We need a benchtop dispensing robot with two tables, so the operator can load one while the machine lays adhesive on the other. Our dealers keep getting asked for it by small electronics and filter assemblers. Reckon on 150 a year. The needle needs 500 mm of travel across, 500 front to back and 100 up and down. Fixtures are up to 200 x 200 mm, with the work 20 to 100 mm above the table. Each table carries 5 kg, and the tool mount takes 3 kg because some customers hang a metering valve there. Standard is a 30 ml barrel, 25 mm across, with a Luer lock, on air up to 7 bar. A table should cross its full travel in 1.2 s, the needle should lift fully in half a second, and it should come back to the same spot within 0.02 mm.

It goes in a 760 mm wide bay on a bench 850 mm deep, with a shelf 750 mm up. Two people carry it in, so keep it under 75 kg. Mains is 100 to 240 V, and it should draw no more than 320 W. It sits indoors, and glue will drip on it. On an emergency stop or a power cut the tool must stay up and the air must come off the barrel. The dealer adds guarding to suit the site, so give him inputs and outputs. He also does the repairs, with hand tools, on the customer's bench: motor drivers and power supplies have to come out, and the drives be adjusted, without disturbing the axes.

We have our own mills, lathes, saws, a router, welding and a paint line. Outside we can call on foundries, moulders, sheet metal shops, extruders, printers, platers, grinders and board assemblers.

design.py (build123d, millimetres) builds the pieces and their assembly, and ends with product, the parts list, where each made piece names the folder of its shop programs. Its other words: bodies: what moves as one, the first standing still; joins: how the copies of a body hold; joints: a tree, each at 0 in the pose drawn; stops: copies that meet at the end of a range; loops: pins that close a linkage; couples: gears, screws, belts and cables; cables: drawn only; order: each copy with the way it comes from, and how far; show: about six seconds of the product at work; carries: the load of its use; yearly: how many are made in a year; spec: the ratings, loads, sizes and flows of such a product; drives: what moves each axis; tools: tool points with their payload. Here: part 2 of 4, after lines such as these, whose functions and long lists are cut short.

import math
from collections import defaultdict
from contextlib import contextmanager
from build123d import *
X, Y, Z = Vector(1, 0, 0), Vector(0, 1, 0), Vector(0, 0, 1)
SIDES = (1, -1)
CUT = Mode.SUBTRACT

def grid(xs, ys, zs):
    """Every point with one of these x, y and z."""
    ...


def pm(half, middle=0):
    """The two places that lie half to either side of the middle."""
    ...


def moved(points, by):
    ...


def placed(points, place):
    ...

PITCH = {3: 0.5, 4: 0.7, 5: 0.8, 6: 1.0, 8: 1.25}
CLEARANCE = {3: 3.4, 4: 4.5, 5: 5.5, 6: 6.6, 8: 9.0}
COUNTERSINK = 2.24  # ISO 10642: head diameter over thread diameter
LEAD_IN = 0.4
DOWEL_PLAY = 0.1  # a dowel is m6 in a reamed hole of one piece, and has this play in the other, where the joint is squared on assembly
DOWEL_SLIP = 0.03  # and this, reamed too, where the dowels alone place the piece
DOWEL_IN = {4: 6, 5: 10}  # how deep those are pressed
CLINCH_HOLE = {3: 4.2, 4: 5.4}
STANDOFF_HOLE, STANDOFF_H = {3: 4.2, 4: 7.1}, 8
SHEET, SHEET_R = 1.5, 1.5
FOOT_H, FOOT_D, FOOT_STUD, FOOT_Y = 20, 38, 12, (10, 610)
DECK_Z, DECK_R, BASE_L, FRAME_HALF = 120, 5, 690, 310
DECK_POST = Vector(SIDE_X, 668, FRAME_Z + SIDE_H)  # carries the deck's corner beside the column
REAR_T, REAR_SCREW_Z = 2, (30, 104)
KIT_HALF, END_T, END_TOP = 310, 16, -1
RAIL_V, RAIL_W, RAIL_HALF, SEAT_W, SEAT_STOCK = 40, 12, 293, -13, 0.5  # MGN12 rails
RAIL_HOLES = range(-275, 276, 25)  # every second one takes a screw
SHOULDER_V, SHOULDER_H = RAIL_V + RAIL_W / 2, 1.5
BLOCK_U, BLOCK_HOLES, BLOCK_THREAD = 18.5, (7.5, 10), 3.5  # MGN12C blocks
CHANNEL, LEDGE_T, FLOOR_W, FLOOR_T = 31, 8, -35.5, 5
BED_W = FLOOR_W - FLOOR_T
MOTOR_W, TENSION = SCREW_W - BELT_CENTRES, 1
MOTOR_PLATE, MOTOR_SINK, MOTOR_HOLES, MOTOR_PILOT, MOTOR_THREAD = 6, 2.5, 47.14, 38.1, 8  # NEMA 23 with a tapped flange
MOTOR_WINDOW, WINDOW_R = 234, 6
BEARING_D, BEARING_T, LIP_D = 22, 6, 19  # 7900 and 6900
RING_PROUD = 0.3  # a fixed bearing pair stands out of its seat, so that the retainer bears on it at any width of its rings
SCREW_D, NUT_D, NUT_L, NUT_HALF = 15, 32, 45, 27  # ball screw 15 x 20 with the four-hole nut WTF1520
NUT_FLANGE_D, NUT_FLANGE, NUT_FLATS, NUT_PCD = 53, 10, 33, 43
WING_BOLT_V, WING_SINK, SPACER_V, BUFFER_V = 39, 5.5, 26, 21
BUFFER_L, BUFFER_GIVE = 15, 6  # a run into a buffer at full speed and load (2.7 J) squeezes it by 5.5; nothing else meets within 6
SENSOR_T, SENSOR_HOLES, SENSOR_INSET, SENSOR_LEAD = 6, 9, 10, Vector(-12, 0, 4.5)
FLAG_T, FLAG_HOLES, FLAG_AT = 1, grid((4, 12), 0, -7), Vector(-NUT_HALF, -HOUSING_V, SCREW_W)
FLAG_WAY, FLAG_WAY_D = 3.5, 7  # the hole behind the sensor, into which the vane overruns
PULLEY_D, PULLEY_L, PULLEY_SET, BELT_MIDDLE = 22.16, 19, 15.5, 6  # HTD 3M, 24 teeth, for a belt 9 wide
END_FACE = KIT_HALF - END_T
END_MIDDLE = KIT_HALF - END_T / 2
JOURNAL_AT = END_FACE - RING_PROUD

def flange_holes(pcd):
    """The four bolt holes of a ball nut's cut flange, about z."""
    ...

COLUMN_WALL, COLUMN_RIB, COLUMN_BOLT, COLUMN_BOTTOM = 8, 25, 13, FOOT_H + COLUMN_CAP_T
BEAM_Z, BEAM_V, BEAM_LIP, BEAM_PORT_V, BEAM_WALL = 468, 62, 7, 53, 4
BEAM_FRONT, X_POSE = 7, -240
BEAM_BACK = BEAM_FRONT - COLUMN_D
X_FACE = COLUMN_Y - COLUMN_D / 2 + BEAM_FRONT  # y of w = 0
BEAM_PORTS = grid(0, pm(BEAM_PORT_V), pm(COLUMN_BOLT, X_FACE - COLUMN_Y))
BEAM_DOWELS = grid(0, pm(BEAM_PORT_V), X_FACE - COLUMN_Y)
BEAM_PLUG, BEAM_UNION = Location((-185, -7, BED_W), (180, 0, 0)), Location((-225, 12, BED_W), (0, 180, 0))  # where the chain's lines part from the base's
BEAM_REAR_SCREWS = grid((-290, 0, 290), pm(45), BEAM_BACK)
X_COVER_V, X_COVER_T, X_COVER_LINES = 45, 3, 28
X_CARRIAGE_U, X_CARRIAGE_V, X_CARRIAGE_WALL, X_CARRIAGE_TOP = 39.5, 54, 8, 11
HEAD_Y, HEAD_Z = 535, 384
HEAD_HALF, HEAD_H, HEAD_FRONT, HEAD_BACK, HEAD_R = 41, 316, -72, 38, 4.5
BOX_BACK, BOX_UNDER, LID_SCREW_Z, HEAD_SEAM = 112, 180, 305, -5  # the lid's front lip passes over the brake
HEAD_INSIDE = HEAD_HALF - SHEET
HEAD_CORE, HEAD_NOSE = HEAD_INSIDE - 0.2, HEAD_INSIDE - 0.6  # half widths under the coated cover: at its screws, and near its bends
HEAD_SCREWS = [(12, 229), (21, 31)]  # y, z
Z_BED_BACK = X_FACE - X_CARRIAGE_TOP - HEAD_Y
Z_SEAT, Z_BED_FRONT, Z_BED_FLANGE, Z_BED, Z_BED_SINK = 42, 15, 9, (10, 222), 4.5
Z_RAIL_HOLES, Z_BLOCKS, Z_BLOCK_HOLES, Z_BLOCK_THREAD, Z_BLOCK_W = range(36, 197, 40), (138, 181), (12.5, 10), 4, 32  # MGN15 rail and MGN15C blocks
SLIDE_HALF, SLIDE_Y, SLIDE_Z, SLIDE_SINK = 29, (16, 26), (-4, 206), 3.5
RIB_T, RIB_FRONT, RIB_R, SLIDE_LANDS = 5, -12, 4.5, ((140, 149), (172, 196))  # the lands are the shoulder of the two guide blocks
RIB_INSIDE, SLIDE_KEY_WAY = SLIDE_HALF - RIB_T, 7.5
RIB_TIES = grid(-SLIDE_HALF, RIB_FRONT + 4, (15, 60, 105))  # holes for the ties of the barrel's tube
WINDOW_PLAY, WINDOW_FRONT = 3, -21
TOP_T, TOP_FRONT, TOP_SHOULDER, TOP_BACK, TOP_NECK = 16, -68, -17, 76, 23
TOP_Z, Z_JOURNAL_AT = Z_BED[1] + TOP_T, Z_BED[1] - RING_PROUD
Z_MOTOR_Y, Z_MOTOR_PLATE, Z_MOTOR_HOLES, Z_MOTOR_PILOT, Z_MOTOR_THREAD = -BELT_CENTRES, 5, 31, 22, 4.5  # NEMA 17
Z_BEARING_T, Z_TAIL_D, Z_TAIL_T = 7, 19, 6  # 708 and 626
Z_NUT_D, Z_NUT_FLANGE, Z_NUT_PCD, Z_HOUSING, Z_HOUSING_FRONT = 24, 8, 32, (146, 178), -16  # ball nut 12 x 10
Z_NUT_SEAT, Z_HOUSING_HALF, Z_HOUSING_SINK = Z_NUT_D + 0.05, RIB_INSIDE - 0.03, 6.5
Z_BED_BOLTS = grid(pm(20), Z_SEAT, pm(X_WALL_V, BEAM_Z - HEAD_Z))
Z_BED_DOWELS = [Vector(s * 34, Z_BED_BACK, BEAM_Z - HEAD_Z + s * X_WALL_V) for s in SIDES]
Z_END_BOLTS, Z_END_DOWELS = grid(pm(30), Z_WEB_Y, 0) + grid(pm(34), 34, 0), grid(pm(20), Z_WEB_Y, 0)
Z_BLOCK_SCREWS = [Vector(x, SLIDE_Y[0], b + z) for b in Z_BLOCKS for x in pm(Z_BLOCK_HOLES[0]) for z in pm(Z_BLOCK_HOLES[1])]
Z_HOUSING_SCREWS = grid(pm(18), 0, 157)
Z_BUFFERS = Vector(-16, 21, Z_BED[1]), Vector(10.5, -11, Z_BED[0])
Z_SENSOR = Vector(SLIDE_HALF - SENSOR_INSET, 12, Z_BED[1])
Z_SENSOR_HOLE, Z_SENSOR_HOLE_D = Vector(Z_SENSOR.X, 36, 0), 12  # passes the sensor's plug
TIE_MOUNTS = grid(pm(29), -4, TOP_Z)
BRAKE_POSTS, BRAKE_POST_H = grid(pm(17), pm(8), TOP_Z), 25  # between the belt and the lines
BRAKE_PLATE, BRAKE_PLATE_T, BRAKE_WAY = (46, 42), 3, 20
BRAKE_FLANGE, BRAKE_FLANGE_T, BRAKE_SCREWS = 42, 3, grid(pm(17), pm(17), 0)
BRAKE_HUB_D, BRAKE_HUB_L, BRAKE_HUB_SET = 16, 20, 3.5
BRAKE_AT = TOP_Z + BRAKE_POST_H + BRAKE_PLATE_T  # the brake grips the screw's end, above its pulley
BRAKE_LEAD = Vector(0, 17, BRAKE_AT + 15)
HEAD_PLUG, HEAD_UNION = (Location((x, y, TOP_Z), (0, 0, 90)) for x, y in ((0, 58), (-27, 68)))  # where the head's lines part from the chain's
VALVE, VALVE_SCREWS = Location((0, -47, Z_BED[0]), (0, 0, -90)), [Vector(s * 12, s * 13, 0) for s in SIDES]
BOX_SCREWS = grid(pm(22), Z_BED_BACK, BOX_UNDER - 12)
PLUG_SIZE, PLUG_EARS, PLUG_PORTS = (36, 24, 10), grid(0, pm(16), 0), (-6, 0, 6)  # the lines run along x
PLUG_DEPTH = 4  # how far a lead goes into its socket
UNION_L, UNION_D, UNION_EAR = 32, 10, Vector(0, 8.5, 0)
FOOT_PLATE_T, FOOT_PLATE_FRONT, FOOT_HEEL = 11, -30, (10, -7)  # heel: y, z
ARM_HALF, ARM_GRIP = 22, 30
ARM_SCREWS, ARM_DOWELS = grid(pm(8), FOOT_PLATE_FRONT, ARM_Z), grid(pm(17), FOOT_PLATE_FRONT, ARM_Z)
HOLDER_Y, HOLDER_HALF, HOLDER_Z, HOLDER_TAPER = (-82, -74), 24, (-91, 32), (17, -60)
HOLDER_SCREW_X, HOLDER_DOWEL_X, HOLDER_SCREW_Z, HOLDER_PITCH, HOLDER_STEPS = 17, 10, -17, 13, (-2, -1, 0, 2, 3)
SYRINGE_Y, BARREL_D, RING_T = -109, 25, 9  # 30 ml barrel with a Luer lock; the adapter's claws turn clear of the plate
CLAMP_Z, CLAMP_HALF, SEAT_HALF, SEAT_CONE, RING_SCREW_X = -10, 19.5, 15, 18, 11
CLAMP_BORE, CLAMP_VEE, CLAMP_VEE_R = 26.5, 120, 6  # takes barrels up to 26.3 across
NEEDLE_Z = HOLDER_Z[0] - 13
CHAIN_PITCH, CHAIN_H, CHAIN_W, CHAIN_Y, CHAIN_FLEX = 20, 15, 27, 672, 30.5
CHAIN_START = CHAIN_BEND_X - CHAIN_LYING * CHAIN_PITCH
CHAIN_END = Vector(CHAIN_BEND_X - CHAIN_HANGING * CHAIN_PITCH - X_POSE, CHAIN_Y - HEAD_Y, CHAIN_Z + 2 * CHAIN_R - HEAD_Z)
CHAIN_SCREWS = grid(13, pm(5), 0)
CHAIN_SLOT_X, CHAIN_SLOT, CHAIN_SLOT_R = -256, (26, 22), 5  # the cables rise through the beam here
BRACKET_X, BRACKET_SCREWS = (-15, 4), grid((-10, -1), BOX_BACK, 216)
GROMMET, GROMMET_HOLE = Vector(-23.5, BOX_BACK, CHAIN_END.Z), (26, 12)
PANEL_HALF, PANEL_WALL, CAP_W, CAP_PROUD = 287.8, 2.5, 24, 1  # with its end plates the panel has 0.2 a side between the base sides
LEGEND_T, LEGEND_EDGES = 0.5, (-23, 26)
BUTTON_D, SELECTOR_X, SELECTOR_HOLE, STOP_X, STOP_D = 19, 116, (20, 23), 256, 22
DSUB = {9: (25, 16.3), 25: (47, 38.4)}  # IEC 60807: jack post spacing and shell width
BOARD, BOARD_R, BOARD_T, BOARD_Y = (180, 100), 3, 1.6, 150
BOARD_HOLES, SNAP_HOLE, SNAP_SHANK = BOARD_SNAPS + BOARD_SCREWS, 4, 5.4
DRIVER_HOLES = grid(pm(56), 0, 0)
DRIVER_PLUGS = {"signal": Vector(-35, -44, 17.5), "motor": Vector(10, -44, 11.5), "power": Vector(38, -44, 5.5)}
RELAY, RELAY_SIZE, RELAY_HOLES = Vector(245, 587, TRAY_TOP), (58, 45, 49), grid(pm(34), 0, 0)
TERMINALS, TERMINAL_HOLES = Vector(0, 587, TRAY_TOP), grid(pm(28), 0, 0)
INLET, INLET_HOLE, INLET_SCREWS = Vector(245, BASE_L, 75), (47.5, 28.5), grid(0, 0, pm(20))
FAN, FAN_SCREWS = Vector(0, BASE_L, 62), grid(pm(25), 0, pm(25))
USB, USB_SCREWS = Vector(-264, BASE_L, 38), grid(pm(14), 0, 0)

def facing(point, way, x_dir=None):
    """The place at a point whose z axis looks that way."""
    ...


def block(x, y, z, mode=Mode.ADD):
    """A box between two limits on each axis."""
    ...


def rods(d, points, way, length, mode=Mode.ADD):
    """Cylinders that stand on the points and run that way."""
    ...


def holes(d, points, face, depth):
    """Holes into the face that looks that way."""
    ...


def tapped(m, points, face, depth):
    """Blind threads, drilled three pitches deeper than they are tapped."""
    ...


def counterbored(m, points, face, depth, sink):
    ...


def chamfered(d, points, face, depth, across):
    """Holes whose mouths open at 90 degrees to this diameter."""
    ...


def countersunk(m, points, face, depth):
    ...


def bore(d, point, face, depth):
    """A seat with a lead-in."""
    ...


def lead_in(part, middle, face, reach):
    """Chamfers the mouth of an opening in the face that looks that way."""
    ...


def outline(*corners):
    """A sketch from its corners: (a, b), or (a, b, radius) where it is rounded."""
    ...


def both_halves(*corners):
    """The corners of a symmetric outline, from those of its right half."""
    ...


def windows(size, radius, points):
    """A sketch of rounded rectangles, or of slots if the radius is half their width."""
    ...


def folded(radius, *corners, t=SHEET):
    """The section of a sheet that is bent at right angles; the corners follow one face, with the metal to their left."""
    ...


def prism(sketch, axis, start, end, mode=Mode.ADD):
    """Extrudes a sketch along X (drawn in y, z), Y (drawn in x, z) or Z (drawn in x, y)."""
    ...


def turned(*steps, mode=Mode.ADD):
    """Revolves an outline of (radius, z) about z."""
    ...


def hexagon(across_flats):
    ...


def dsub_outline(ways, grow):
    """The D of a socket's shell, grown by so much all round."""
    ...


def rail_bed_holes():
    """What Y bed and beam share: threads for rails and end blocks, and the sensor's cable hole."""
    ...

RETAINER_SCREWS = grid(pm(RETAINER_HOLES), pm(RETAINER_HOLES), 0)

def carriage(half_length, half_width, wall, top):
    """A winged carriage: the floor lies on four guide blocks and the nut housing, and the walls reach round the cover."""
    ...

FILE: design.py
def beam_section(stock=0):
    """The extrusion: lips, two cells with rail ledges and a boss for screw ports and dowel, and a web between the screw's and the motor's chamber."""
    seat, lip, back = SEAT_W + stock, BEAM_V - BEAM_LIP, BEAM_BACK + 5
    half = [(CHANNEL, BED_W, 1), (CHANNEL, BEAM_BACK, 1), (BEAM_V, BEAM_BACK, 1), (BEAM_V, BEAM_FRONT, 1), (lip, BEAM_FRONT, 1),
            (lip, seat, 1), (CHANNEL, seat), (CHANNEL, FLOOR_W, 1)]
    corners = both_halves(*half)
    step = [(lip, SEAT_W + SHOULDER_H, 1), (SHOULDER_V + 3, SEAT_W + SHOULDER_H), (SHOULDER_V + 3, seat)]
    corners[10:11] = [(-c[0], *c[1:]) for c in reversed(step)]
    corners[5:6] = [step[0], (SHOULDER_V - stock, SEAT_W + SHOULDER_H), (SHOULDER_V - stock, seat)]
    solid = outline(*corners)
    cells = windows((BEAM_V - CHANNEL - 2 * BEAM_WALL, SEAT_W - LEDGE_T - back), 2, [(v, (SEAT_W - LEDGE_T + back) / 2) for v in pm((BEAM_V + CHANNEL) / 2)])
    with BuildSketch() as section:
        add(solid)
        add(cells, mode=CUT)
        with Locations(*[(p.Y, p.Z) for p in BEAM_DOWELS]):
            SlotCenterToCenter(2 * COLUMN_BOLT, 13, rotation=90)
        with Locations(*[(p.Y, p.Z) for p in BEAM_PORTS]):
            Circle((6 - PITCH[6]) / 2, mode=CUT)
    return section.sketch


BEAM_PLUG_SCREWS = placed(PLUG_EARS, BEAM_PLUG) + placed([UNION_EAR], BEAM_UNION)
CHAIN_W_AT = X_FACE - CHAIN_Y
CHAIN_ANCHORS = [Vector(CHAIN_START - p.X, BEAM_V, CHAIN_W_AT + p.Y) for p in CHAIN_SCREWS]


def make_beam():
    with BuildPart() as beam:
        prism(beam_section(), X, -KIT_HALF, KIT_HALF)
        rail_bed_holes()
        prism(windows((2 * (KIT_HALF - MOTOR_WINDOW), 2 * CHANNEL), WINDOW_R, [(KIT_HALF, 0)]), Z, BED_W - 1, SEAT_W, CUT)
        prism(windows(CHAIN_SLOT, CHAIN_SLOT_R, [(CHAIN_SLOT_X, CHAIN_W_AT)]), Y, CHANNEL, BEAM_V, CUT)
        holes(3, CHAIN_ANCHORS, Y, BEAM_WALL)
        holes(3, BEAM_REAR_SCREWS, -Z, 5)
        holes(3, BEAM_PLUG_SCREWS, -Z, FLOOR_T)
        for s in SIDES:
            holes(6, moved(BEAM_PORTS, X * s * KIT_HALF), X * s, 15)
            holes(5, moved(BEAM_DOWELS, X * s * KIT_HALF), X * s, DOWEL_IN[5] + 1)
    return beam.part


def beam_cover_section():
    """A flat extrusion with two fine lines."""
    line = [(X_COVER_LINES + 0.6, X_COVER_T), (X_COVER_LINES, X_COVER_T - 0.5), (X_COVER_LINES - 0.6, X_COVER_T)]
    return outline(*both_halves((X_COVER_V, 0, 0.5), (X_COVER_V, X_COVER_T, 2), *[(v + 2, w) for v, w in line]))


X_COVER_SCREWS = grid(pm(END_MIDDLE), pm(SPACER_V), 0)


def make_beam_front_cover():
    with BuildPart() as cover:
        prism(beam_cover_section(), X, -KIT_HALF, KIT_HALF)
        holes(CLEARANCE[4], X_COVER_SCREWS, -Z, X_COVER_T)
    return cover.part


def make_beam_rear_cover():
    """Closes the chamber of X motor and cables."""
    with BuildPart() as cover:
        prism(windows((2 * KIT_HALF, 2 * BEAM_V), 2, [(0, 0)]), Z, -SHEET, 0)
        holes(CLEARANCE[3], moved(BEAM_REAR_SCREWS, -Z * BEAM_BACK), Z, SHEET)
    return cover.part


def on_x_carriage(points, w):
    """Places of the head, in the X carriage's coordinates."""
    return [Vector(p.X, p.Z + HEAD_Z - BEAM_Z, w) for p in points]


def make_x_carriage():
    """Reaches through the two slots beside the beam's front cover."""
    with BuildPart() as part:
        carriage(X_CARRIAGE_U, X_CARRIAGE_V, X_CARRIAGE_WALL, X_CARRIAGE_TOP)
        holes(4, on_x_carriage(Z_BED_BOLTS, 0), -Z, X_CARRIAGE_TOP)
        holes(4, on_x_carriage(Z_BED_DOWELS, X_CARRIAGE_TOP), Z, 6)
    return part.part


# ================================================================ head


def make_z_bed():
    """Black channel that carries the Z rail, with a raised shoulder beside the rail's seat."""
    web = Z_BED_BACK - Z_SEAT
    with BuildPart() as bed:
        block(pm(HEAD_CORE), (Z_BED_FRONT, Z_BED_BACK), Z_BED)
        block(pm(HEAD_CORE - Z_BED_FLANGE), (Z_BED_FRONT, Z_SEAT), Z_BED, CUT)
        block((7.5, 12), (Z_SEAT - SHOULDER_H, Z_SEAT), Z_BED)
        holes(3, grid(0, Z_SEAT, Z_RAIL_HOLES), -Y, web)
        counterbored(4, Z_BED_BOLTS, -Y, web, Z_BED_SINK)
        holes(4 + DOWEL_PLAY, Z_BED_DOWELS, Y, 5)
        holes(4, BOX_SCREWS, Y, web)
        for z, way in zip(Z_BED, (-Z, Z)):
            tapped(4, moved(Z_END_BOLTS, Z * z), way, 11.5)
            holes(4, moved(Z_END_DOWELS, Z * z), way, DOWEL_IN[4] + 1)
        for s in SIDES:
            holes(3, [Vector(s * HEAD_CORE, *HEAD_SCREWS[1])], X * s, Z_BED_FLANGE)
    return bed.part


Z_MOTOR_SCREWS = grid(pm(Z_MOTOR_HOLES / 2), pm(Z_MOTOR_HOLES / 2, Z_MOTOR_Y), TOP_T)
HEAD_PLUG_SCREWS = placed(PLUG_EARS, HEAD_PLUG) + placed([UNION_EAR], HEAD_UNION)


def make_z_top_plate():
    """Fixed bearing housing of Z; its motor hangs under the front, and the head's plug and air union lie on the back."""
    down = -Z * Z_BED[1]
    with BuildPart() as plate:
        prism(outline(*both_halves((TOP_NECK, TOP_FRONT, 3), (TOP_NECK, TOP_SHOULDER, 6), (HEAD_CORE, TOP_SHOULDER, 2), (HEAD_CORE, TOP_BACK, 2))), Z, 0, TOP_T)
        block(pm(HEAD_CORE), (TOP_FRONT, Z_MOTOR_Y + 23), (0, TOP_T - Z_MOTOR_PLATE), CUT)
        bore(BEARING_D, Vector(), -Z, 2 * Z_BEARING_T - RING_PROUD)
        holes(LIP_D, [Vector()], -Z, TOP_T)
        tapped(3, RETAINER_SCREWS + moved(grid(0, pm(SENSOR_HOLES), 0), Z_SENSOR + down), -Z, 7)
        holes(FLAG_WAY_D, [Vector(SLIDE_HALF - FLAG_WAY, Z_SENSOR.Y, 0)], -Z, TOP_T)
        chamfered(Z_SENSOR_HOLE_D, [Z_SENSOR_HOLE], -Z, TOP_T, Z_SENSOR_HOLE_D + 2 * LEAD_IN)
        tapped(4, [Z_BUFFERS[0] + down], -Z, 9)
        holes(CLEARANCE[4], Z_END_BOLTS, -Z, TOP_T)
        holes(4 + DOWEL_SLIP, Z_END_DOWELS, -Z, TOP_T)
        prism(windows((Z_MOTOR_PILOT + 0.3, Z_MOTOR_PILOT + 0.3 + 2 * TENSION), Z_MOTOR_PILOT, [(0, Z_MOTOR_Y)]), Z, 0, TOP_T, CUT)
        lead_in(plate, Vector(0, Z_MOTOR_Y, TOP_T - Z_MOTOR_PLATE), -Z, Z_MOTOR_PILOT / 2 + 2 * TENSION)
        prism(windows((CLEARANCE[3], CLEARANCE[3] + 2 * TENSION), CLEARANCE[3], [(p.X, p.Y) for p in Z_MOTOR_SCREWS]), Z, 0, TOP_T, CUT)
        tapped(3, moved(TIE_MOUNTS + HEAD_PLUG_SCREWS + BRAKE_POSTS, down), Z, 7)
        for s in SIDES:
            tapped(3, [Vector(s * HEAD_CORE, *HEAD_SCREWS[0]) + down], X * s, 6)
    return plate.part


def make_brake_plate():
    """Carries the brake above the Z screw's pulley."""
    with BuildPart() as plate:
        prism(windows(BRAKE_PLATE, 3, [(0, 0)]), Z, 0, BRAKE_PLATE_T)
        holes(BRAKE_WAY, [Vector()], -Z, BRAKE_PLATE_T)
        countersunk(3, moved(BRAKE_POSTS, Z * (BRAKE_PLATE_T - TOP_Z)), Z, BRAKE_PLATE_T)
        holes(3, BRAKE_SCREWS, -Z, BRAKE_PLATE_T)
    return plate.part


def make_z_bottom_plate():
    """Closes the head from below, and holds the valve, and the floating bearing on a tongue between the slide's ribs."""
    top, front, r = Z_BED[0], HEAD_FRONT + SHEET + 0.5, 4.5
    outer, tongue = SLIDE_HALF + WINDOW_PLAY - 0.5, RIB_INSIDE - WINDOW_PLAY
    with BuildPart() as plate:
        prism(outline(*both_halves((HEAD_NOSE, front, HEAD_R + 0.5), (HEAD_NOSE, 0), (HEAD_CORE, Z_BED_FRONT), (HEAD_CORE, Z_BED_BACK, 1))), Z, 0, top)
        prism(outline(*both_halves((tongue, SLIDE_Y[0] - WINDOW_PLAY, 2), (tongue, WINDOW_FRONT, r), (outer, WINDOW_FRONT, r), (outer, SLIDE_Y[1] + WINDOW_PLAY, r))), Z, 0, top, CUT)
        bore(Z_TAIL_D, Z * top, Z, top - Z_TAIL_AT + 0.7)
        holes(14, [Z * top], Z, top - 1)
        holes(CLEARANCE[4], Z_END_BOLTS, -Z, top)
        holes(4 + DOWEL_SLIP, Z_END_DOWELS, -Z, top)
        holes(4, [Z_BUFFERS[1]], Z, top)
        holes(3, placed(VALVE_SCREWS, VALVE), Z, top)
    return plate.part


Z_FLAG_AT = facing((SLIDE_HALF, Z_SENSOR.Y, SLIDE_Z[1]), Y, -Z)


def make_z_slide():
    """A channel whose ribs reach forward past the screw, in one piece with the bright foot that takes the tool arm.
    Four holes in its web lead to the screws that hold the head on its carriage."""
    thickness, sole = SLIDE_Y[1] - SLIDE_Y[0], SLIDE_Z[0] - FOOT_PLATE_T
    with BuildPart() as slide:
        block(pm(SLIDE_HALF), (RIB_FRONT, SLIDE_Y[1]), (sole, SLIDE_Z[1]))
        prism(outline(*both_halves((RIB_INSIDE, SLIDE_Z[0], RIB_R), (RIB_INSIDE, SLIDE_Z[1]))), Y, RIB_FRONT, SLIDE_Y[0], CUT)
        block(pm(ARM_HALF), (FOOT_PLATE_FRONT, RIB_FRONT), (sole, SLIDE_Z[0]))
        block(pm(SLIDE_HALF), (FOOT_HEEL[0], SLIDE_Y[1]), (sole, FOOT_HEEL[1]), CUT)
        for land in SLIDE_LANDS:
            block((Z_BLOCK_W / 2, RIB_INSIDE), (SLIDE_Y[1], SLIDE_Y[1] + SHOULDER_H), land)
        counterbored(3, Z_BLOCK_SCREWS, -Y, thickness, SLIDE_SINK)
        holes(4, moved(Z_HOUSING_SCREWS, Y * SLIDE_Y[0]), -Y, thickness)
        holes(SLIDE_KEY_WAY, moved(Z_BED_BOLTS, Y * (SLIDE_Y[0] - Z_SEAT)), -Y, thickness)
        holes(3, [(Z_FLAG_AT * Location(p)).position for p in FLAG_HOLES], X, RIB_T)
        holes(CLEARANCE[3], RIB_TIES, -X, RIB_T)
        tapped(4, ARM_SCREWS, -Y, 11.5)
        holes(4, ARM_DOWELS, -Y, DOWEL_IN[4] + 1)
    return slide.part


def make_z_nut_housing():
    """Takes the Z ball nut, and is placed by the slide's ribs."""
    high = Z_HOUSING[1] - Z_HOUSING[0]
    with BuildPart() as housing:
        block(pm(Z_HOUSING_HALF), (Z_HOUSING_FRONT, SLIDE_Y[0]), (0, high))
        bore(Z_NUT_SEAT, Z * high, Z, high)
        tapped(4, moved(flange_holes(Z_NUT_PCD), Z * high), Z, 9.5)
        counterbored(4, moved(Z_HOUSING_SCREWS, Vector(0, Z_HOUSING_FRONT, -Z_HOUSING[0])), -Y, SLIDE_Y[0] - Z_HOUSING_FRONT, Z_HOUSING_SINK)
    return housing.part


def head_sides():
    """Cuts the head's sides back under the box, and gives them their screw holes."""
    prism(outline((HEAD_BACK, 0), (BOX_BACK, 0), (BOX_BACK, BOX_UNDER), (HEAD_BACK, BOX_UNDER, 1)), X, -HEAD_HALF, HEAD_HALF, CUT)
    holes(3.8, [Vector(HEAD_HALF, y, z) for y, z in HEAD_SCREWS], X, 2 * HEAD_HALF)


def make_head_cover():
    """Front and right side of the head, and as much of the left as clears the brake's punch."""
    with BuildPart() as cover:
        prism(folded(HEAD_R, (-HEAD_HALF, HEAD_SEAM), (-HEAD_HALF, HEAD_FRONT), (HEAD_HALF, HEAD_FRONT), (HEAD_HALF, BOX_BACK)), Z, 0, HEAD_H)
        head_sides()
        holes(CLEARANCE[3], [Vector(0, HEAD_FRONT, LID_SCREW_Z)], -Y, SHEET)
    return cover.part


def make_head_cheek():
    """The rest of the left side, butt-welded to the cover and ground flush."""
    with BuildPart() as cheek:
        block((-HEAD_HALF, -HEAD_INSIDE), (HEAD_SEAM, BOX_BACK), (0, HEAD_H))
        head_sides()
    return cheek.part


def make_head_box():
    """Lid, back and floor of the box that overhangs the beam; it lies between the cover's sides."""
    half, front = HEAD_CORE, HEAD_FRONT + SHEET
    with BuildPart() as box:
        prism(folded(SHEET_R, (Z_BED_BACK + SHEET, BOX_UNDER - 19), (Z_BED_BACK + SHEET, BOX_UNDER), (BOX_BACK, BOX_UNDER), (BOX_BACK, HEAD_H),
                     (front, HEAD_H), (front, LID_SCREW_Z - 6)), X, -half, half)
        for s in SIDES:  # clear of the cover's round corners
            block((s * (half - HEAD_R), s * half), (front, front + HEAD_R), (LID_SCREW_Z - 6, HEAD_H), CUT)
        holes(CLEARANCE[4], BOX_SCREWS, -Y, SHEET)
        holes(CLINCH_HOLE[3], BRACKET_SCREWS, Y, SHEET)
        holes(CLINCH_HOLE[3], [Vector(0, front, LID_SCREW_Z)], -Y, SHEET)
        prism(windows(GROMMET_HOLE, GROMMET_HOLE[1], [(GROMMET.X, GROMMET.Z)]), Y, BOX_BACK - SHEET, BOX_BACK, CUT)
    return box.part


BRACKET_AT = Vector(0, BOX_BACK, CHAIN_END.Z - CHAIN_H / 2)
BRACKET_NUTS = [Vector(CHAIN_END.X - p.X, CHAIN_END.Y + p.Y, BRACKET_AT.Z) for p in CHAIN_SCREWS]


def make_chain_bracket():
    """Carries the chain's moving end behind the head."""
    with BuildPart() as bracket:
        prism(folded(SHEET_R, (CHAIN_END.Y + CHAIN_W / 2 - BOX_BACK, 0), (0, 0), (0, BRACKET_SCREWS[0].Z - BRACKET_AT.Z - 6)), X, *BRACKET_X)
        holes(CLEARANCE[3], moved(BRACKET_SCREWS, -BRACKET_AT), -Y, SHEET)
        holes(CLINCH_HOLE[3], moved(BRACKET_NUTS, -BRACKET_AT), Z, SHEET)
    return bracket.part


# ================================================================ tool holder

HOLDER_SCREWS = grid(pm(HOLDER_SCREW_X), HOLDER_Y[1], HOLDER_SCREW_Z)
HOLDER_DOWELS = grid(pm(HOLDER_DOWEL_X), HOLDER_Y[1], HOLDER_SCREW_Z)


def make_tool_arm():
    """Reaches forward under the cover, and ends in a pad for the holder; both ends are dowelled."""
    pad, length = HOLDER_Y[1] + 13.5, FOOT_PLATE_FRONT - HOLDER_Y[1]
    with BuildPart() as arm:
        block(pm(ARM_HALF), (HOLDER_Y[1], FOOT_PLATE_FRONT), (HOLDER_SCREW_Z - 6, SLIDE_Z[0]))
        block(pm(ARM_HALF), (pad, FOOT_PLATE_FRONT), (HOLDER_SCREW_Z - 6, SLIDE_Z[0] - FOOT_PLATE_T), CUT)
        counterbored(4, moved(ARM_SCREWS, -Y * length), -Y, length, length - ARM_GRIP)
        holes(4 + DOWEL_SLIP, ARM_DOWELS, Y, 5)
        tapped(4, HOLDER_SCREWS, -Y, 9.5)
        holes(4, HOLDER_DOWELS, -Y, DOWEL_IN[4] + 1)
    return arm.part


RING_SCREWS = [grid(pm(RING_SCREW_X), HOLDER_Y[1], z + RING_T / 2) for z in (CLAMP_Z, HOLDER_Z[0])]
HOLDER_DOWEL_HOLES = [p + Z * k * HOLDER_PITCH for p in HOLDER_DOWELS for k in HOLDER_STEPS]  # blind, from behind


def make_holder_plate():
    """Black plate with two rows of holes, by which the barrel's height is set."""
    thickness = HOLDER_Y[1] - HOLDER_Y[0]
    with BuildPart() as plate:
        prism(outline(*both_halves((HOLDER_TAPER[0], HOLDER_Z[0], 2), (HOLDER_HALF, HOLDER_TAPER[1]), (HOLDER_HALF, HOLDER_Z[1], 2))), Y, *HOLDER_Y)
        holes(CLEARANCE[4], [p + Z * k * HOLDER_PITCH for p in HOLDER_SCREWS for k in HOLDER_STEPS], Y, thickness)
        holes(4 + DOWEL_SLIP, HOLDER_DOWEL_HOLES, Y, 4.5)
        countersunk(3, sum(RING_SCREWS, []), Y, thickness)
    return plate.part


def barrel_ring(half):
    """A lug round the barrel's axis, screwed to the holder plate from behind."""
    back = HOLDER_Y[0] - SYRINGE_Y
    with BuildSketch() as lug:
        Circle(half)
        Rectangle(2 * half, 2 * half, align=(Align.CENTER, Align.MIN))
        split(bisect_by=Plane.XZ.offset(-back))
    prism(lug.sketch, Z, 0, RING_T)
    tapped(3, grid(pm(RING_SCREW_X), back, RING_T / 2), Y, 5)


def clamp_opening():
    """A round bore that runs out into a vee, whose flanks touch a barrel on the axis."""
    half, r = math.radians(CLAMP_VEE / 2), CLAMP_BORE / 2
    apex = BARREL_D / 2 / math.sin(half)
    middle = apex - r / math.sin(half)
    flank = middle + r * math.sin(half), r * math.cos(half)
    vee = outline((middle, 0), (flank[0], -flank[1]), (apex, 0, CLAMP_VEE_R), flank)
    with BuildSketch() as opening:
        with Locations((middle, 0)):
            Circle(r)
        add(vee)
    return opening.sketch


def make_barrel_clamp():
    """The thumb screw presses the barrel into the vee."""
    with BuildPart() as clamp:
        barrel_ring(CLAMP_HALF)
        prism(clamp_opening(), Z, 0, RING_T, CUT)
        lead_in(clamp, Z * RING_T, Z, CLAMP_BORE / 2 + 2)
        holes(4, [Vector(-CLAMP_HALF, 0, RING_T / 2)], -X, CLAMP_HALF)
    return clamp.part


def make_barrel_seat():
    """Centres the barrel's cone."""
    with BuildPart() as seat:
        barrel_ring(SEAT_HALF)
        chamfered(12, [Z * RING_T], Z, RING_T, SEAT_CONE)
    return seat.part


# ================================================================ bought: fasteners

KEY = {3: 2.5, 4: 3, 5: 4, 6: 5}
POST_THREAD, DECK_POST_H = {3: 5.5, 4: 9}, DECK_Z - SHEET - DECK_POST.Z


def shank(m, length):
    """The corners of a thread that hangs under z = 0."""
    return (0, -length), (0.39 * m, -length), (m / 2, 0.11 * m - length)


def make_cap_screw(m, length):
    """ISO 4762."""
    head = {3: 5.5, 4: 7, 5: 8.5, 6: 10}[m] / 2
    with BuildPart() as screw:
        turned(*shank(m, length), (m / 2, 0), (head, 0), (head, 0.9 * m), (head - 0.1 * m, m), (0, m))
        prism(hexagon(KEY[m]), Z, 0.45 * m, m, CUT)
    return screw.part


def make_button_screw(m, length):
    """ISO 7380."""
    head, high = 0.95 * m, 0.55 * m
    with BuildPart() as screw:
        turned(*shank(m, length), (m / 2, 0), (head, 0), (head, 0.15 * high), (0.76 * head, 0.68 * high), (0.44 * head, high), (0, high))
        prism(hexagon(KEY[m] - 0.5), Z, 0.35 * high, high, CUT)
    return screw.part


def make_flat_screw(m, length):
    """ISO 10642."""
    head = COUNTERSINK * m / 2
    with BuildPart() as screw:
        turned(*shank(m, length), (m / 2, m / 2 - head), (head, 0), (0, 0))
        prism(hexagon(KEY[m] - 0.5), Z, -0.4 * m, 0, CUT)
    return screw.part


def make_set_screw(m, length):
    """ISO 4026."""
    with BuildPart() as screw:
        turned(*shank(m, length), (m / 2, 0), (0, 0))
        prism(hexagon(m / 2), Z, -2, 0, CUT)
    return screw.part


def make_dowel(d, length):
    """ISO 2338."""
    with BuildPart() as pin:
        rods(d, [Vector()], Z, length)
        chamfer(pin.edges().filter_by(GeomType.CIRCLE), d / 10)
    return pin.part


def make_nut(m, across_flats, high):
    with BuildPart() as nut:
        prism(hexagon(across_flats), Z, 0, high)
        holes(m, [Vector()], -Z, high)
    return nut.part


def make_ring(inner, outer, high):
    """Spacers, standoffs and bearing rings."""
    with BuildPart() as ring:
        turned((inner / 2, 0), (outer / 2, 0), (outer / 2, high), (inner / 2, high))
    return ring.part


def make_clinch_nut(m):
    body, high = {3: (6.3, 1.5), 4: (7.9, 2)}[m]
    with BuildPart() as nut:
        turned((m / 2, -0.9), (CLINCH_HOLE[m] / 2, -0.9), (CLINCH_HOLE[m] / 2, 0), (body / 2, 0), (body / 2, high), (m / 2, high))
    return nut.part


def make_post(m, high):
    """Hexagon standoff, male and female."""
    with BuildPart() as post:
        turned(*shank(m, m + 2), (m / 2, 0), (0, 0))
        prism(hexagon({3: 5.5, 4: 7}[m]), Z, 0, high)
        holes(m, [Z * high], Z, POST_THREAD[m])
    return post.part


def make_snap_post():
    """Self-clinching standoff with a slit, barbed head; z = 0 is the sheet's far face. The press sinks its serrated collar into the sheet."""
    shaft, neck, top = SNAP_SHANK / 2, SNAP_HOLE / 2 - 0.05, STANDOFF_H + BOARD_T
    with BuildPart() as post:
        turned((0, 0), (shaft + 0.15, 0), (shaft + 0.15, 0.6), (shaft, 0.8), (shaft, STANDOFF_H), (neck, STANDOFF_H), (neck, top),
               (neck + 0.4, top), (neck + 0.4, top + 0.4), (neck - 0.5, top + 2), (0, top + 2))  # the serrations are left off
        block(pm(0.6), pm(SNAP_SHANK), (STANDOFF_H - 4, top + 2), CUT)
    return post.part


def make_earth_stud():
    with BuildPart() as stud:
        turned((0, 0), (2, 0), (2, 11.5), (1.5, 12), (0, 12))
    return stud.part


def make_toothed_washer():
    """DIN 6797 A for M4."""
    with BuildPart() as washer:
        turned((2.15, 0), (4, 0), (4, 0.5), (2.15, 0.5))
        with PolarLocations(4, 8):
            Box(2, 1, 2, mode=CUT)
    return washer.part


def make_earth_lug():
    with BuildPart() as lug:
        prism(windows((8, 16), 4, [(0, 4)]), Z, 0, 0.8)
        rods(4.4, [Vector(0, 8, 2.4)], Y, 8)
        holes(4.3, [Vector()], -Z, 1)
    return lug.part


def make_circlip(groove, outer, thickness):
    """DIN 471."""
    with BuildPart() as clip:
        turned((groove / 2, 0), (outer / 2, 0), (outer / 2, thickness), (groove / 2, thickness))
        block(pm(0.6), (0, outer), (0, thickness), CUT)
    return clip.part


def make_locknut(m, nose, nose_length):
    """Bearing locknut: a round nose for the inner ring, and a hexagon."""
    with BuildPart() as nut:
        rods(nose, [Vector()], Z, nose_length)
        prism(hexagon(m + 4), Z, nose_length, LOCKNUT_L)
        holes(m, [Vector()], -Z, LOCKNUT_L)
    return nut.part


def make_foot():
    """Rubber foot with a bonded M8 stud; z = 0 is the face under the pan."""
    with BuildPart() as foot:
        turned((0, -FOOT_H), (FOOT_D / 2, -FOOT_H, 2.5), (FOOT_D / 2, 8 - FOOT_H, 3), (FOOT_D / 2 - 5, 11 - FOOT_H, 2), (FOOT_D / 2 - 6, 0), (4, 0),
               (4, FOOT_STUD - 1), (3, FOOT_STUD), (0, FOOT_STUD))
    return foot.part


# ================================================================ bought: motion

LOCKNUT_L, MOTOR_L, Z_MOTOR_L, BRAKE_L, SHAFT_L, FLAT = 8, 56, 48, 31, 24, 0.5


def rail_section(wide, high, play=0):
    """A miniature rail with a ball track in each flank."""
    half = wide / 2 + play
    return outline(*both_halves((half, 0), (half, high - 3.6 - play), (half - 1, high - 2.6), (half, high - 1.6 + play), (half, high + play)))


def rail(wide, high, ends, places):
    with BuildPart() as part:
        prism(rail_section(wide, high), X, *ends)
        holes(3.5, grid(places, 0, high), Z, high)
        holes(6, grid(places, 0, high), Z, 4.5)
    return part.part


def guide_block(rail_size, wide, long, high, pattern, depth):
    """A block whose top is at z = 0, so high over its rail's seat."""
    with BuildPart() as part:
        block(pm(long / 2), pm(wide / 2 - 0.4), (3.4 - high, -0.4))
        block(pm(long / 2 - 6.5), pm(wide / 2), (3.4 - high, 0))
        prism(Pos(0, -high) * rail_section(*rail_size, 0.04), X, -long, long, CUT)
        holes(3, grid(pm(pattern[0]), pm(pattern[1]), 0), Z, depth)
    return part.part


def make_rail():
    return rail(RAIL_W, 8, pm(RAIL_HALF), RAIL_HOLES)


def make_guide_block():
    return guide_block((RAIL_W, 8), 27, 34.7, -SEAT_W, BLOCK_HOLES, BLOCK_THREAD)


def make_z_rail():
    return rail(15, 10, (Z_BED[0] + 2, Z_BED[1] - 2), Z_RAIL_HOLES)


def make_z_guide_block():
    return guide_block((15, 10), Z_BLOCK_W, 42.1, Z_SEAT - SLIDE_Y[1], Z_BLOCK_HOLES[::-1], Z_BLOCK_THREAD)


def flats(d, start, end):
    """Two flats at right angles, for a pulley's set screws."""
    block((d / 2 - FLAT, d), pm(d), (start, end), CUT)
    block(pm(d), (d / 2 - FLAT, d), (start, end), CUT)

def ball_screw(d, tail, tail_at, tail_t, clip, journal, journal_at, journal_l, seat, collars, over=0):
    """A rolled screw with ground ends, along z: circlip groove, floating journal, track, fixed journal, locknut thread and pulley seat.
    The ball track is drawn plain."""
    groove, clip_t = clip
    nut_end = journal_at + journal_l + LOCKNUT_L
    end, low = nut_end + PULLEY_L + 0.5 + over, tail_at - clip_t
    with BuildPart() as screw:
        turned((0, low - 1), (tail / 2 - 0.3, low - 1), (tail / 2, low - 0.7), (tail / 2, low - 0.05), (groove / 2, low - 0.05), (groove / 2, tail_at), (tail / 2, tail_at),
               (tail / 2, tail_at + tail_t), (collars[0] / 2, tail_at + tail_t), (collars[0] / 2, tail_at + tail_t + 4), (d / 2, tail_at + tail_t + 5),
               (d / 2, journal_at - 4), (collars[1] / 2, journal_at - 3), (collars[1] / 2, journal_at), (journal / 2, journal_at), (journal / 2, nut_end - 0.5),
               (journal / 2 - 0.5, nut_end), (seat / 2, nut_end), (seat / 2, end - 0.4), (seat / 2 - 0.4, end), (0, end))
        flats(seat, end - over - 8, end)
    return screw.part


TAIL_AT, Z_TAIL_AT = -END_FACE - 10, 3.5
CIRCLIP, Z_CIRCLIP = (9.6, 1), (5.7, 0.7)


def make_ball_screw():
    return ball_screw(SCREW_D, 10, TAIL_AT, BEARING_T, CIRCLIP, 10, JOURNAL_AT, 2 * BEARING_T, 8, (13, 13))


def make_z_ball_screw():
    return ball_screw(12, 6, Z_TAIL_AT, Z_TAIL_T, Z_CIRCLIP, 8, Z_JOURNAL_AT, 2 * Z_BEARING_T, 6, (9, 11), BRAKE_HUB_L + 1)


def ball_nut(d, body, length, flange, flange_t, across, pcd, m):
    with BuildPart() as nut:
        turned((d / 2 + 0.05, -length), (body / 2 - 0.5, -length), (body / 2, 0.5 - length), (body / 2, 0), (flange / 2, 0), (flange / 2, flange_t), (d / 2 + 0.05, flange_t))
        block(pm(flange), pm(across / 2), (-length, flange_t), Mode.INTERSECT)
        holes(CLEARANCE[m], flange_holes(pcd), -Z, flange_t)
    return nut.part


def make_ball_nut():
    return ball_nut(SCREW_D, NUT_D, NUT_L - NUT_FLANGE, NUT_FLANGE_D, NUT_FLANGE, NUT_FLATS, NUT_PCD, 5)


def make_z_ball_nut():
    return ball_nut(12, Z_NUT_D, 30, 40, Z_NUT_FLANGE, 30, Z_NUT_PCD, 4)


def stepper(frame, length, pilot, pattern, m, depth, shaft):
    """A stepper's case: two end bells and the stack between them; the face is at z = 0."""
    half = frame / 2
    for start, end, corner in ((-10, 0, 2), (10 - length, -10, 6), (-length, 10 - length, 4)):
        prism(outline(*both_halves((half - corner, -half), (half, corner - half), (half, half - corner), (half - corner, half))), Z, start, end)
    rods(pilot, [Vector()], Z, 1.6)
    holes(shaft + 0.06, [Z * 1.6], Z, 31.7)
    holes(m, grid(pm(pattern / 2), pm(pattern / 2), 0), Z, depth)


MOTOR_SOCKET, Z_MOTOR_SOCKET = Vector(0, -17, -MOTOR_L - 7), Vector(30, 0, -34)


def make_motor():
    with BuildPart() as motor:
        stepper(56.4, MOTOR_L, MOTOR_PILOT, MOTOR_HOLES, 4, MOTOR_THREAD, 8)
        block(pm(8), pm(4, MOTOR_SOCKET.Y), (MOTOR_SOCKET.Z, -MOTOR_L))
    return motor.part


def make_z_motor():
    """Stepper with a keyed socket on its flank."""
    with BuildPart() as motor:
        stepper(42, Z_MOTOR_L, Z_MOTOR_PILOT, Z_MOTOR_HOLES, 3, Z_MOTOR_THREAD, 5)
        block((20, Z_MOTOR_SOCKET.X + 3.5), pm(8, Z_MOTOR_SOCKET.Y), (2 - Z_MOTOR_L, Z_MOTOR_SOCKET.Z))
    return motor.part


def make_z_brake():
    """Spring-applied brake with a square flange; z = 0 is the face on its plate. Its friction disc is left off."""
    with BuildPart() as brake:
        prism(windows((BRAKE_FLANGE, BRAKE_FLANGE), 4, [(0, 0)]), Z, 0, BRAKE_FLANGE_T)
        rods(40, [Vector()], Z, BRAKE_L)
        holes(BRAKE_HUB_D + 1, [Vector()], -Z, BRAKE_L - 2)
        holes(CLEARANCE[3], BRAKE_SCREWS, -Z, BRAKE_FLANGE_T)
        holes(3, [BRAKE_LEAD + Y * 3 - Z * BRAKE_AT], Y, 3)
    return brake.part


def make_brake_hub():
    """Turns with the Z screw, on two M3 set screws at right angles; its spline is drawn plain."""
    with BuildPart() as hub:
        turned((3, 0), (BRAKE_HUB_D / 2, 0), (BRAKE_HUB_D / 2, BRAKE_HUB_L), (3, BRAKE_HUB_L))
        for way in X, Y:
            rods(3, [Z * BRAKE_HUB_SET], way, 9, CUT)
    return hub.part


def make_rotor(d):
    with BuildPart() as rotor:
        turned((0, -30), (d / 2, -30), (d / 2, SHAFT_L - 0.4), (d / 2 - 0.4, SHAFT_L), (0, SHAFT_L))
        flats(d, 4, SHAFT_L)
    return rotor.part


def make_pulley(d):
    """Flanged toothed pulley with a hub and two M3 set screws at right angles."""
    with BuildPart() as pulley:
        turned((d / 2, 0), (13, 0), (13, 1), (PULLEY_D / 2, 1), (PULLEY_D / 2, 11), (13, 11), (13, 12), (9, 12), (9, PULLEY_L), (d / 2, PULLEY_L))
        rods(1.9, [Vector(PULLEY_D / 2 - 0.3, 0, 1).rotate(Axis.Z, a + 7.5) for a in range(0, 360, 15)], Z, 10, CUT)
        for way in X, Y:
            rods(3, [Z * PULLEY_SET], way, 9, CUT)
    return pulley.part


def make_belt(centres):
    """Lies round pulleys at x = 0 and x = centres; its teeth are left off."""
    with BuildPart() as belt:
        for grow, mode in (2.6, Mode.ADD), (0, CUT):
            prism(windows((centres + PULLEY_D + grow, PULLEY_D + grow), PULLEY_D, [(centres / 2, 0)]), Z, -4.5, 4.5, mode)
    return belt.part


def make_buffer():
    with BuildPart() as buffer:
        turned(*shank(4, 7), (2, 0), (5, 0), (5, BUFFER_L, 1.5), (0, BUFFER_L))
    return buffer.part


def make_home_sensor():
    """Flat U of 24 x 12 x 6 with a slot of 6 x 6, through which the vane passes along z."""
    with BuildPart() as sensor:
        prism(outline(*both_halves((12, -3), (12, 3), (6, 3), (6, 9), (3, 9), (3, 3))), Z, 0, SENSOR_T)
        holes(3.2, grid(pm(SENSOR_HOLES), 0, 0), -Z, SENSOR_T)
    return sensor.part


def chain_cheeks(pin_at, toward, outer):
    """A pair of side plates round a joint of the chain: inner ones with pins, or outer ones with holes."""
    limits = (CHAIN_W / 2 - 1.6, CHAIN_W / 2) if outer else (10, CHAIN_W / 2 - 1.9)
    for s in SIDES:
        near, far = s * limits[0], s * limits[1]
        block((pin_at, toward), (near, far), pm(CHAIN_H / 2))
        rods(CHAIN_H, [Vector(pin_at, near, 0)], Y * s, limits[1] - limits[0])
        if outer:
            holes(5.3, [Vector(pin_at, far, 0)], Y * s, 2)
        else:
            rods(4.8, [Vector(pin_at, near, 0)], Y * s, CHAIN_W / 2 - limits[0] - 0.1)


def make_chain_link():
    with BuildPart() as link:
        block((8, 12), pm(CHAIN_W / 2), pm(CHAIN_H / 2))
        block((3, 12), pm(CHAIN_W / 2 - 1.9), pm(CHAIN_H / 2))
        block((3, 12), pm(10), pm(5.2), CUT)
        chain_cheeks(0, 9, outer=False)
        chain_cheeks(CHAIN_PITCH, 11, outer=True)
    return link.part


def make_chain_end(outer):
    """End link with two countersunk holes in its floor, and tines to which the lines are tied."""
    with BuildPart() as link:
        for y in -8, 0, 8:
            block((-24, -18), pm(1.5, y), (-CHAIN_H / 2, 2.5 - CHAIN_H / 2))
            block((-24, -22.5), pm(2.5, y), (-CHAIN_H / 2, 2.5 - CHAIN_H / 2))
        block((-18, -8), pm(CHAIN_W / 2), pm(CHAIN_H / 2))
        block((-18, -8), pm(10), (2.5 - CHAIN_H / 2, CHAIN_H), CUT)
        chain_cheeks(0, -9, outer)
        countersunk(3, [Vector(-p.X, p.Y, 2.5 - CHAIN_H / 2) for p in CHAIN_SCREWS], Z, 2.5)
    return link.part


# ================================================================ bought: dispensing

BARREL_TOP, BARREL_CONE = HOLDER_Z[1] - 1, HOLDER_Z[0] + RING_T - SEAT_CONE / 2
AIR_RISER, THUMB_L = Vector(-29, -78, BARREL_TOP + 6.5), 10  # the air line runs up beside the holder
BARREL_BORE, BARREL_EARS, EAR_T, SEAL_GRIP = 22.6, (42, 28), 3, 0.02
ADAPTER_BARB = Vector(-1, 1, 0).normalized() * 15


def make_barrel():
    """30 ml barrel; z is that of the head."""
    r, tip = BARREL_D / 2, HOLDER_Z[0] + 2
    with BuildPart() as barrel:
        prism(windows(BARREL_EARS, BARREL_EARS[1] / 2, [(0, 0)]), Z, BARREL_TOP - EAR_T, BARREL_TOP)
        turned((0, tip), (5, tip), (5, BARREL_CONE + 5), (r, BARREL_CONE + r), (r, BARREL_TOP), (0, BARREL_TOP))
        turned((0, tip), (2.1, tip), (2.1, BARREL_CONE + 4), (BARREL_BORE / 2, BARREL_CONE + r + 0.7), (BARREL_BORE / 2, BARREL_TOP), (0, BARREL_TOP), mode=CUT)
    return barrel.part


def make_piston():
    r = BARREL_BORE / 2 + SEAL_GRIP
    with BuildPart() as piston:
        turned((0, -9), (2, -9), (r, 0), (r, 10), (r - 1, 10), (r - 1, 0.5), (2, -7), (0, -7))
    return piston.part


def make_needle():
    """Hub and 20 gauge tube; z = 0 is the tip. The Luer lock's cone and thread are drawn as a plain plug."""
    hub = HOLDER_Z[0] + 2 - NEEDLE_Z
    with BuildPart() as needle:
        turned((0.3, 0), (0.45, 0), (0.45, hub - 3), (3, hub - 2), (3, hub), (2.1 + SEAL_GRIP, hub),
               (2.1 + SEAL_GRIP, hub + 5), (1.4, hub + 5), (1.4, hub - 1), (0.3, hub - 2))
    return needle.part


def make_barrel_adapter():
    """Takes the air line; a quarter turn hooks its claws under the barrel's ears, against 280 N at 7 bar. z = 0 is the barrel's top."""
    r, barb, ear, under = BARREL_BORE / 2 + SEAL_GRIP, Z * (AIR_RISER.Z - BARREL_TOP), BARREL_EARS[0] / 2 + 0.3, -EAR_T - 0.2
    with BuildPart() as adapter:
        turned((0, -8), (r - 0.5, -8), (r, -7), (r, 0), (r + 2, 0), (r + 2, 3.5), (5, 3.5), (5, 10.5, 1), (0, 10.5))
        prism(outline(*both_halves((ear + 3, 3.5, 2), (ear + 3, under - 3, 2), (ear - 6, under - 3), (ear - 6, under), (ear, under), (ear, 0))), Y, -8, 8)
        rods(4, [barb], ADAPTER_BARB, ADAPTER_BARB.length)
        rods(2.5, [barb], ADAPTER_BARB, ADAPTER_BARB.length, CUT)
        holes(3.2, [Z * -8], -Z, 9.8 + barb.Z)
    return adapter.part


def make_thumb_screw():
    """DIN 653 M4 x 10."""
    with BuildPart() as screw:
        turned(*shank(4, THUMB_L), (2, 0), (8, 0, 0.5), (8, 3.5, 0.5), (0, 3.5))
        rods(1, [Vector(8.2, 0, 0).rotate(Axis.Z, a) for a in range(0, 360, 15)], Z, 3.5, CUT)
    return screw.part


VALVE_PORTS = {"out": Vector(7.5, -15, 10), "in": Vector(-9.5, 0, 44), "coil": Vector(-2, 0, 38)}


def make_valve():
    """Its inlet is on top, and its outlet in the flank."""
    with BuildPart() as valve:
        block(pm(20), pm(9), (0, VALVE_PORTS["coil"].Z))
        for ear in VALVE_SCREWS:
            block(pm(4, ear.X), pm(4, ear.Y), (0, 3))
        holes(CLEARANCE[3], VALVE_SCREWS, -Z, 3)
        for name, way in ("in", Z), ("out", -Y):
            rods(6.2, [VALVE_PORTS[name]], -way, 8)
            holes(4, [VALVE_PORTS[name]], way, 2)
    return valve.part


AIR_INLET_BACK = 14


def make_air_inlet():
    """Push-in bulkhead union for 4 mm tube; z = 0 is the face outside the panel."""
    with BuildPart() as union:
        prism(hexagon(14), Z, 0, 5)
        turned((0, -AIR_INLET_BACK), (6, -AIR_INLET_BACK), (6, 0), (4.5, 0), (4.5, 8), (0, 8))
        holes(4, [Z * 8], Z, 8 + AIR_INLET_BACK)
    return union.part


def make_chain_plug():
    """Keyed, latching plug in its socket, which has two ears."""
    long, wide, high = PLUG_SIZE
    with BuildPart() as plug:
        block((-long / 2, 4), pm(wide / 2), (0, high))
        block((4, long / 2), pm(wide / 2 - 1), (1, high - 1))
        block((0, 14), pm(2), (high - 1, high + 2))
        prism(windows((8, 2 * PLUG_EARS[1].Y + 8), 4, [(0, 0)]), Z, 0, 3)
        holes(CLEARANCE[3], PLUG_EARS, -Z, 3)
        holes(5.4, grid(-long / 2, PLUG_PORTS, high / 2), -X, PLUG_DEPTH)
        holes(5.4, grid(long / 2, PLUG_PORTS, high / 2), X, PLUG_DEPTH)
    return plug.part


def make_air_union():
    """Straight push-in union for 4 mm tube, with an ear."""
    start = Vector(-UNION_L / 2, 0, UNION_D / 2)
    with BuildPart() as union:
        rods(UNION_D, [start], X, UNION_L)
        prism(windows((7, UNION_EAR.Y + 7), 3.5, [(0, UNION_EAR.Y / 2)]), Z, 0, 3)
        rods(4, [start], X, UNION_L, CUT)
        holes(CLEARANCE[3], [UNION_EAR], -Z, 3)
    return union.part


def make_tie_mount():
    """Saddle for a cable tie, with a sunk screw."""
    with BuildPart() as mount:
        prism(windows((10, 15), 2, [(0, 0)]), Z, 0, 3)
        for y in pm(5.75):
            block(pm(3), pm(1.75, y), (3, 5))
        holes(CLEARANCE[3], [Vector()], -Z, 3)
    return mount.part


def make_grommet(hole, radius, wall, lining, lip=1.5):
    """Lines a rounded hole in a wall whose outside is at z = 0."""
    with BuildPart() as grommet:
        for grow, start, end, mode in (lip, -wall - 0.8 * lip, -wall, Mode.ADD), (0, -wall, 0, Mode.ADD), (lip, 0, 0.8 * lip, Mode.ADD), (-lining, -wall - 2, 2, CUT):
            prism(windows([v + 2 * grow for v in hole], radius + grow, [(0, 0)]), Z, start, end, mode)
    return grommet.part


# ================================================================ bought: electrics

CONTROL_L, PANEL_GRIP = 28, PANEL_WALL + LEGEND_T


def make_button():
    """Stainless push button, M19; z = 0 is the face on the panel."""
    r = BUTTON_D / 2
    with BuildPart() as button:
        turned((0, -CONTROL_L), (6, -CONTROL_L), (6, -22), (r - 1, -22), (r - 1, -13), (r, -12), (r, 0), (11, 0), (11, 0.8), (9.6, 2), (7.8, 2), (7.8, 0.8), (7, 0.8), (7, 2.2, 0.4), (0, 2.2))
    return button.part


def make_stop_switch():
    r = STOP_D / 2
    with BuildPart() as switch:
        turned((0, -CONTROL_L), (r - 1, -CONTROL_L), (r - 1, -13), (r, -12), (r, 0.8), (14, 0.8), (14, 5, 1), (8, 5), (8, 8), (0, 8))
    return switch.part


def make_stop_mushroom():
    with BuildPart() as mushroom:
        turned((0, 8), (14.5, 8), (15, 9), (15, 16, 4), (5, 17), (0, 17))
    return mushroom.part


def make_selector():
    """Two-digit push-wheel switch that snaps into the panel."""
    wide, high = SELECTOR_HOLE
    with BuildPart() as selector:
        prism(windows((wide - 0.3, high - 0.3), 2.5, [(0, 0)]), Z, -CONTROL_L, 0)
        block(pm(wide / 2 + 1.5), pm(high / 2 + 1.5), (0, 2))
        prism(outline(*both_halves((high / 2 - 0.3, -9), (high / 2 + 0.4, -PANEL_GRIP - 0.4), (high / 2 + 0.4, -PANEL_GRIP))), X, -4, 4)
        prism(windows((4.5, 6), 0.5, grid(pm(4), 0, 0)), Z, 1.2, 2, CUT)
        prism(windows((5, 3), 0.5, grid(pm(4), pm(8.5), 0)), Z, 2, 3.5)
    return selector.part


def make_dsub_shell(ways):
    """Rear-mounted socket; z = 0 is the face behind the panel."""
    posts = grid(pm(DSUB[ways][0] / 2), 0, 0)
    with BuildPart() as shell:
        prism(windows((DSUB[ways][0] + 6, 12.5), 1, [(0, 0)]), Z, -1, 0)
        prism(dsub_outline(ways, 0.5), Z, -5, 6)
        rods(5, posts, -Z, 5)
        holes(3, posts, Z, 5)
        prism(dsub_outline(ways, 0), Z, -5, 6, CUT)
    return shell.part


def make_dsub_insert(ways):
    upper = (ways + 1) // 2
    contacts = [Vector(2.77 * (k - (n - 1) / 2), y, 6.2) for n, y in ((upper, 1.42), (upper - 1, -1.42)) for k in range(n)]
    with BuildPart() as insert:
        prism(dsub_outline(ways, 0), Z, -DSUB_BACK, 6.2)
        holes(1.2, contacts, Z, 4)
    return insert.part


DSUB_BACK = 9
JACK_POST_H = 4  # on the panel's wall, it lets an IEC 60807 plug mate fully with a socket that is mounted from behind


def make_jack_post():
    with BuildPart() as post:
        turned(*shank(3, 6), (1.5, 0), (0, 0))
        prism(hexagon(4.8), Z, 0, JACK_POST_H)
        holes(2.8, [Z * JACK_POST_H], Z, JACK_POST_H - 0.7)
    return post.part


USB_BACK, INLET_BACK = 20, 50


def make_usb_socket():
    with BuildPart() as socket:
        prism(windows((36, 11), 5.5, [(0, 0)]), Z, -7, 0)
        block(pm(9), pm(5), (-USB_BACK, 0))
        block(pm(7), pm(3.3), (0, REAR_T))
        block(pm(6.2), pm(2.5), (-8, REAR_T), CUT)
        holes(3, USB_SCREWS, Z, 7)
    return socket.part


def make_mains_inlet():
    """IEC 60320 C14 inlet with switch, fuse drawer and line filter; z = 0 is the face outside the panel."""
    with BuildPart() as inlet:
        prism(windows([v - 0.5 for v in INLET_HOLE], 2, [(0, 0)]), Z, -INLET_BACK, 0)
        prism(windows((52, 48), 4, [(0, 0)]), Z, 0, 3)
        holes(CLEARANCE[3], [Vector(0, p.Z, 0) for p in INLET_SCREWS], -Z, 3)
        prism(Pos(-9, 0) * outline(*both_halves((12, -8), (12, 3), (7, 8))), Z, -14, 3, CUT)
        for x, y, tip in (-16, -2, -2), (-2, -2, -2), (-9, 2, 1):  # live, neutral, and the longer earth pin
            block(pm(1, x), pm(2, y), (-14, tip))
        block((5, 10), pm(11), (2, 3), CUT)
        block((12, 22), pm(9), (3, 5.5))
    return inlet.part


FAN_T = 15


def make_fan():
    with BuildPart() as fan:
        prism(windows((60, 60), 4, [(0, 0)]), Z, -FAN_T, 0)
        holes(57, [Vector()], Z, FAN_T)
        holes(CLEARANCE[4], [Vector(p.X, p.Z, 0) for p in FAN_SCREWS], Z, FAN_T)
        rods(26, [Vector()], -Z, FAN_T - 1)
        with PolarLocations(20, 4, 45):
            Box(18, 2.5, 2, align=(Align.CENTER, Align.CENTER, Align.MAX))
        with Locations((0, 0, -8.5)), PolarLocations(19.5, 7):
            Box(15, 12, 0.8, rotation=(40, 0, 0))
    return fan.part


def make_driver():
    """Stepper driver, lying flat, with its plugs on one long side."""
    with BuildPart() as driver:
        block(pm(59), pm(38), (0, 3))
        block(pm(50), pm(38), (0, 34))
        prism(windows((90, 4), 2, grid(0, range(-4, 33, 9), 0)), Z, 28, 34, CUT)
        holes(CLEARANCE[4], DRIVER_HOLES, -Z, 3)
        for plug, half in zip(DRIVER_PLUGS.values(), (12, 11, 6)):
            block(pm(half, plug.X), (plug.Y, -38), pm(5, plug.Z))
    return driver.part


SUPPLY_TERMINAL_Z = 15.5


def make_supply(size, ears):
    """A slim enclosed power supply with an ear at each corner, and covered terminals between the ears at both ends."""
    wide, long, high = size
    with BuildPart() as supply:
        block(pm(wide / 2), pm(long / 2), (0, 3))
        block(pm(wide / 2), pm(long / 2 - 12), (0, high))
        block(pm(wide / 2 - 11), pm(long / 2), (0, SUPPLY_TERMINAL_Z + 6))
        holes(CLEARANCE[3], ears, -Z, 3)
    return supply.part


def make_relay():
    """Miniature contactor with finger-safe terminals."""
    wide, long, high = RELAY_SIZE
    with BuildPart() as relay:
        block(pm(RELAY_HOLES[1].X + 5), pm(8), (0, 3))
        block(pm(wide / 2), pm(long / 2), (0, high))
        holes(CLEARANCE[4], RELAY_HOLES, -Z, 3)
    return relay.part


def make_terminal_block():
    with BuildPart() as terminals:
        block(pm(35), pm(12), (0, 3))
        block(pm(23), pm(12), (0, 20))
        holes(5, grid((-18, -6, 6, 18), pm(5), 20), Z, 4)
        holes(CLEARANCE[4], TERMINAL_HOLES, -Z, 3)
    return terminals.part


# ================================================================ where each copy goes, in the order of assembly

PLACES, BODIES, STEPS = defaultdict(list), defaultdict(list, frame=[]), [[]]
JOINS, JOINTS, STOPS, COUPLES, DRIVES = [], [], [], [], []
HOME = Location()
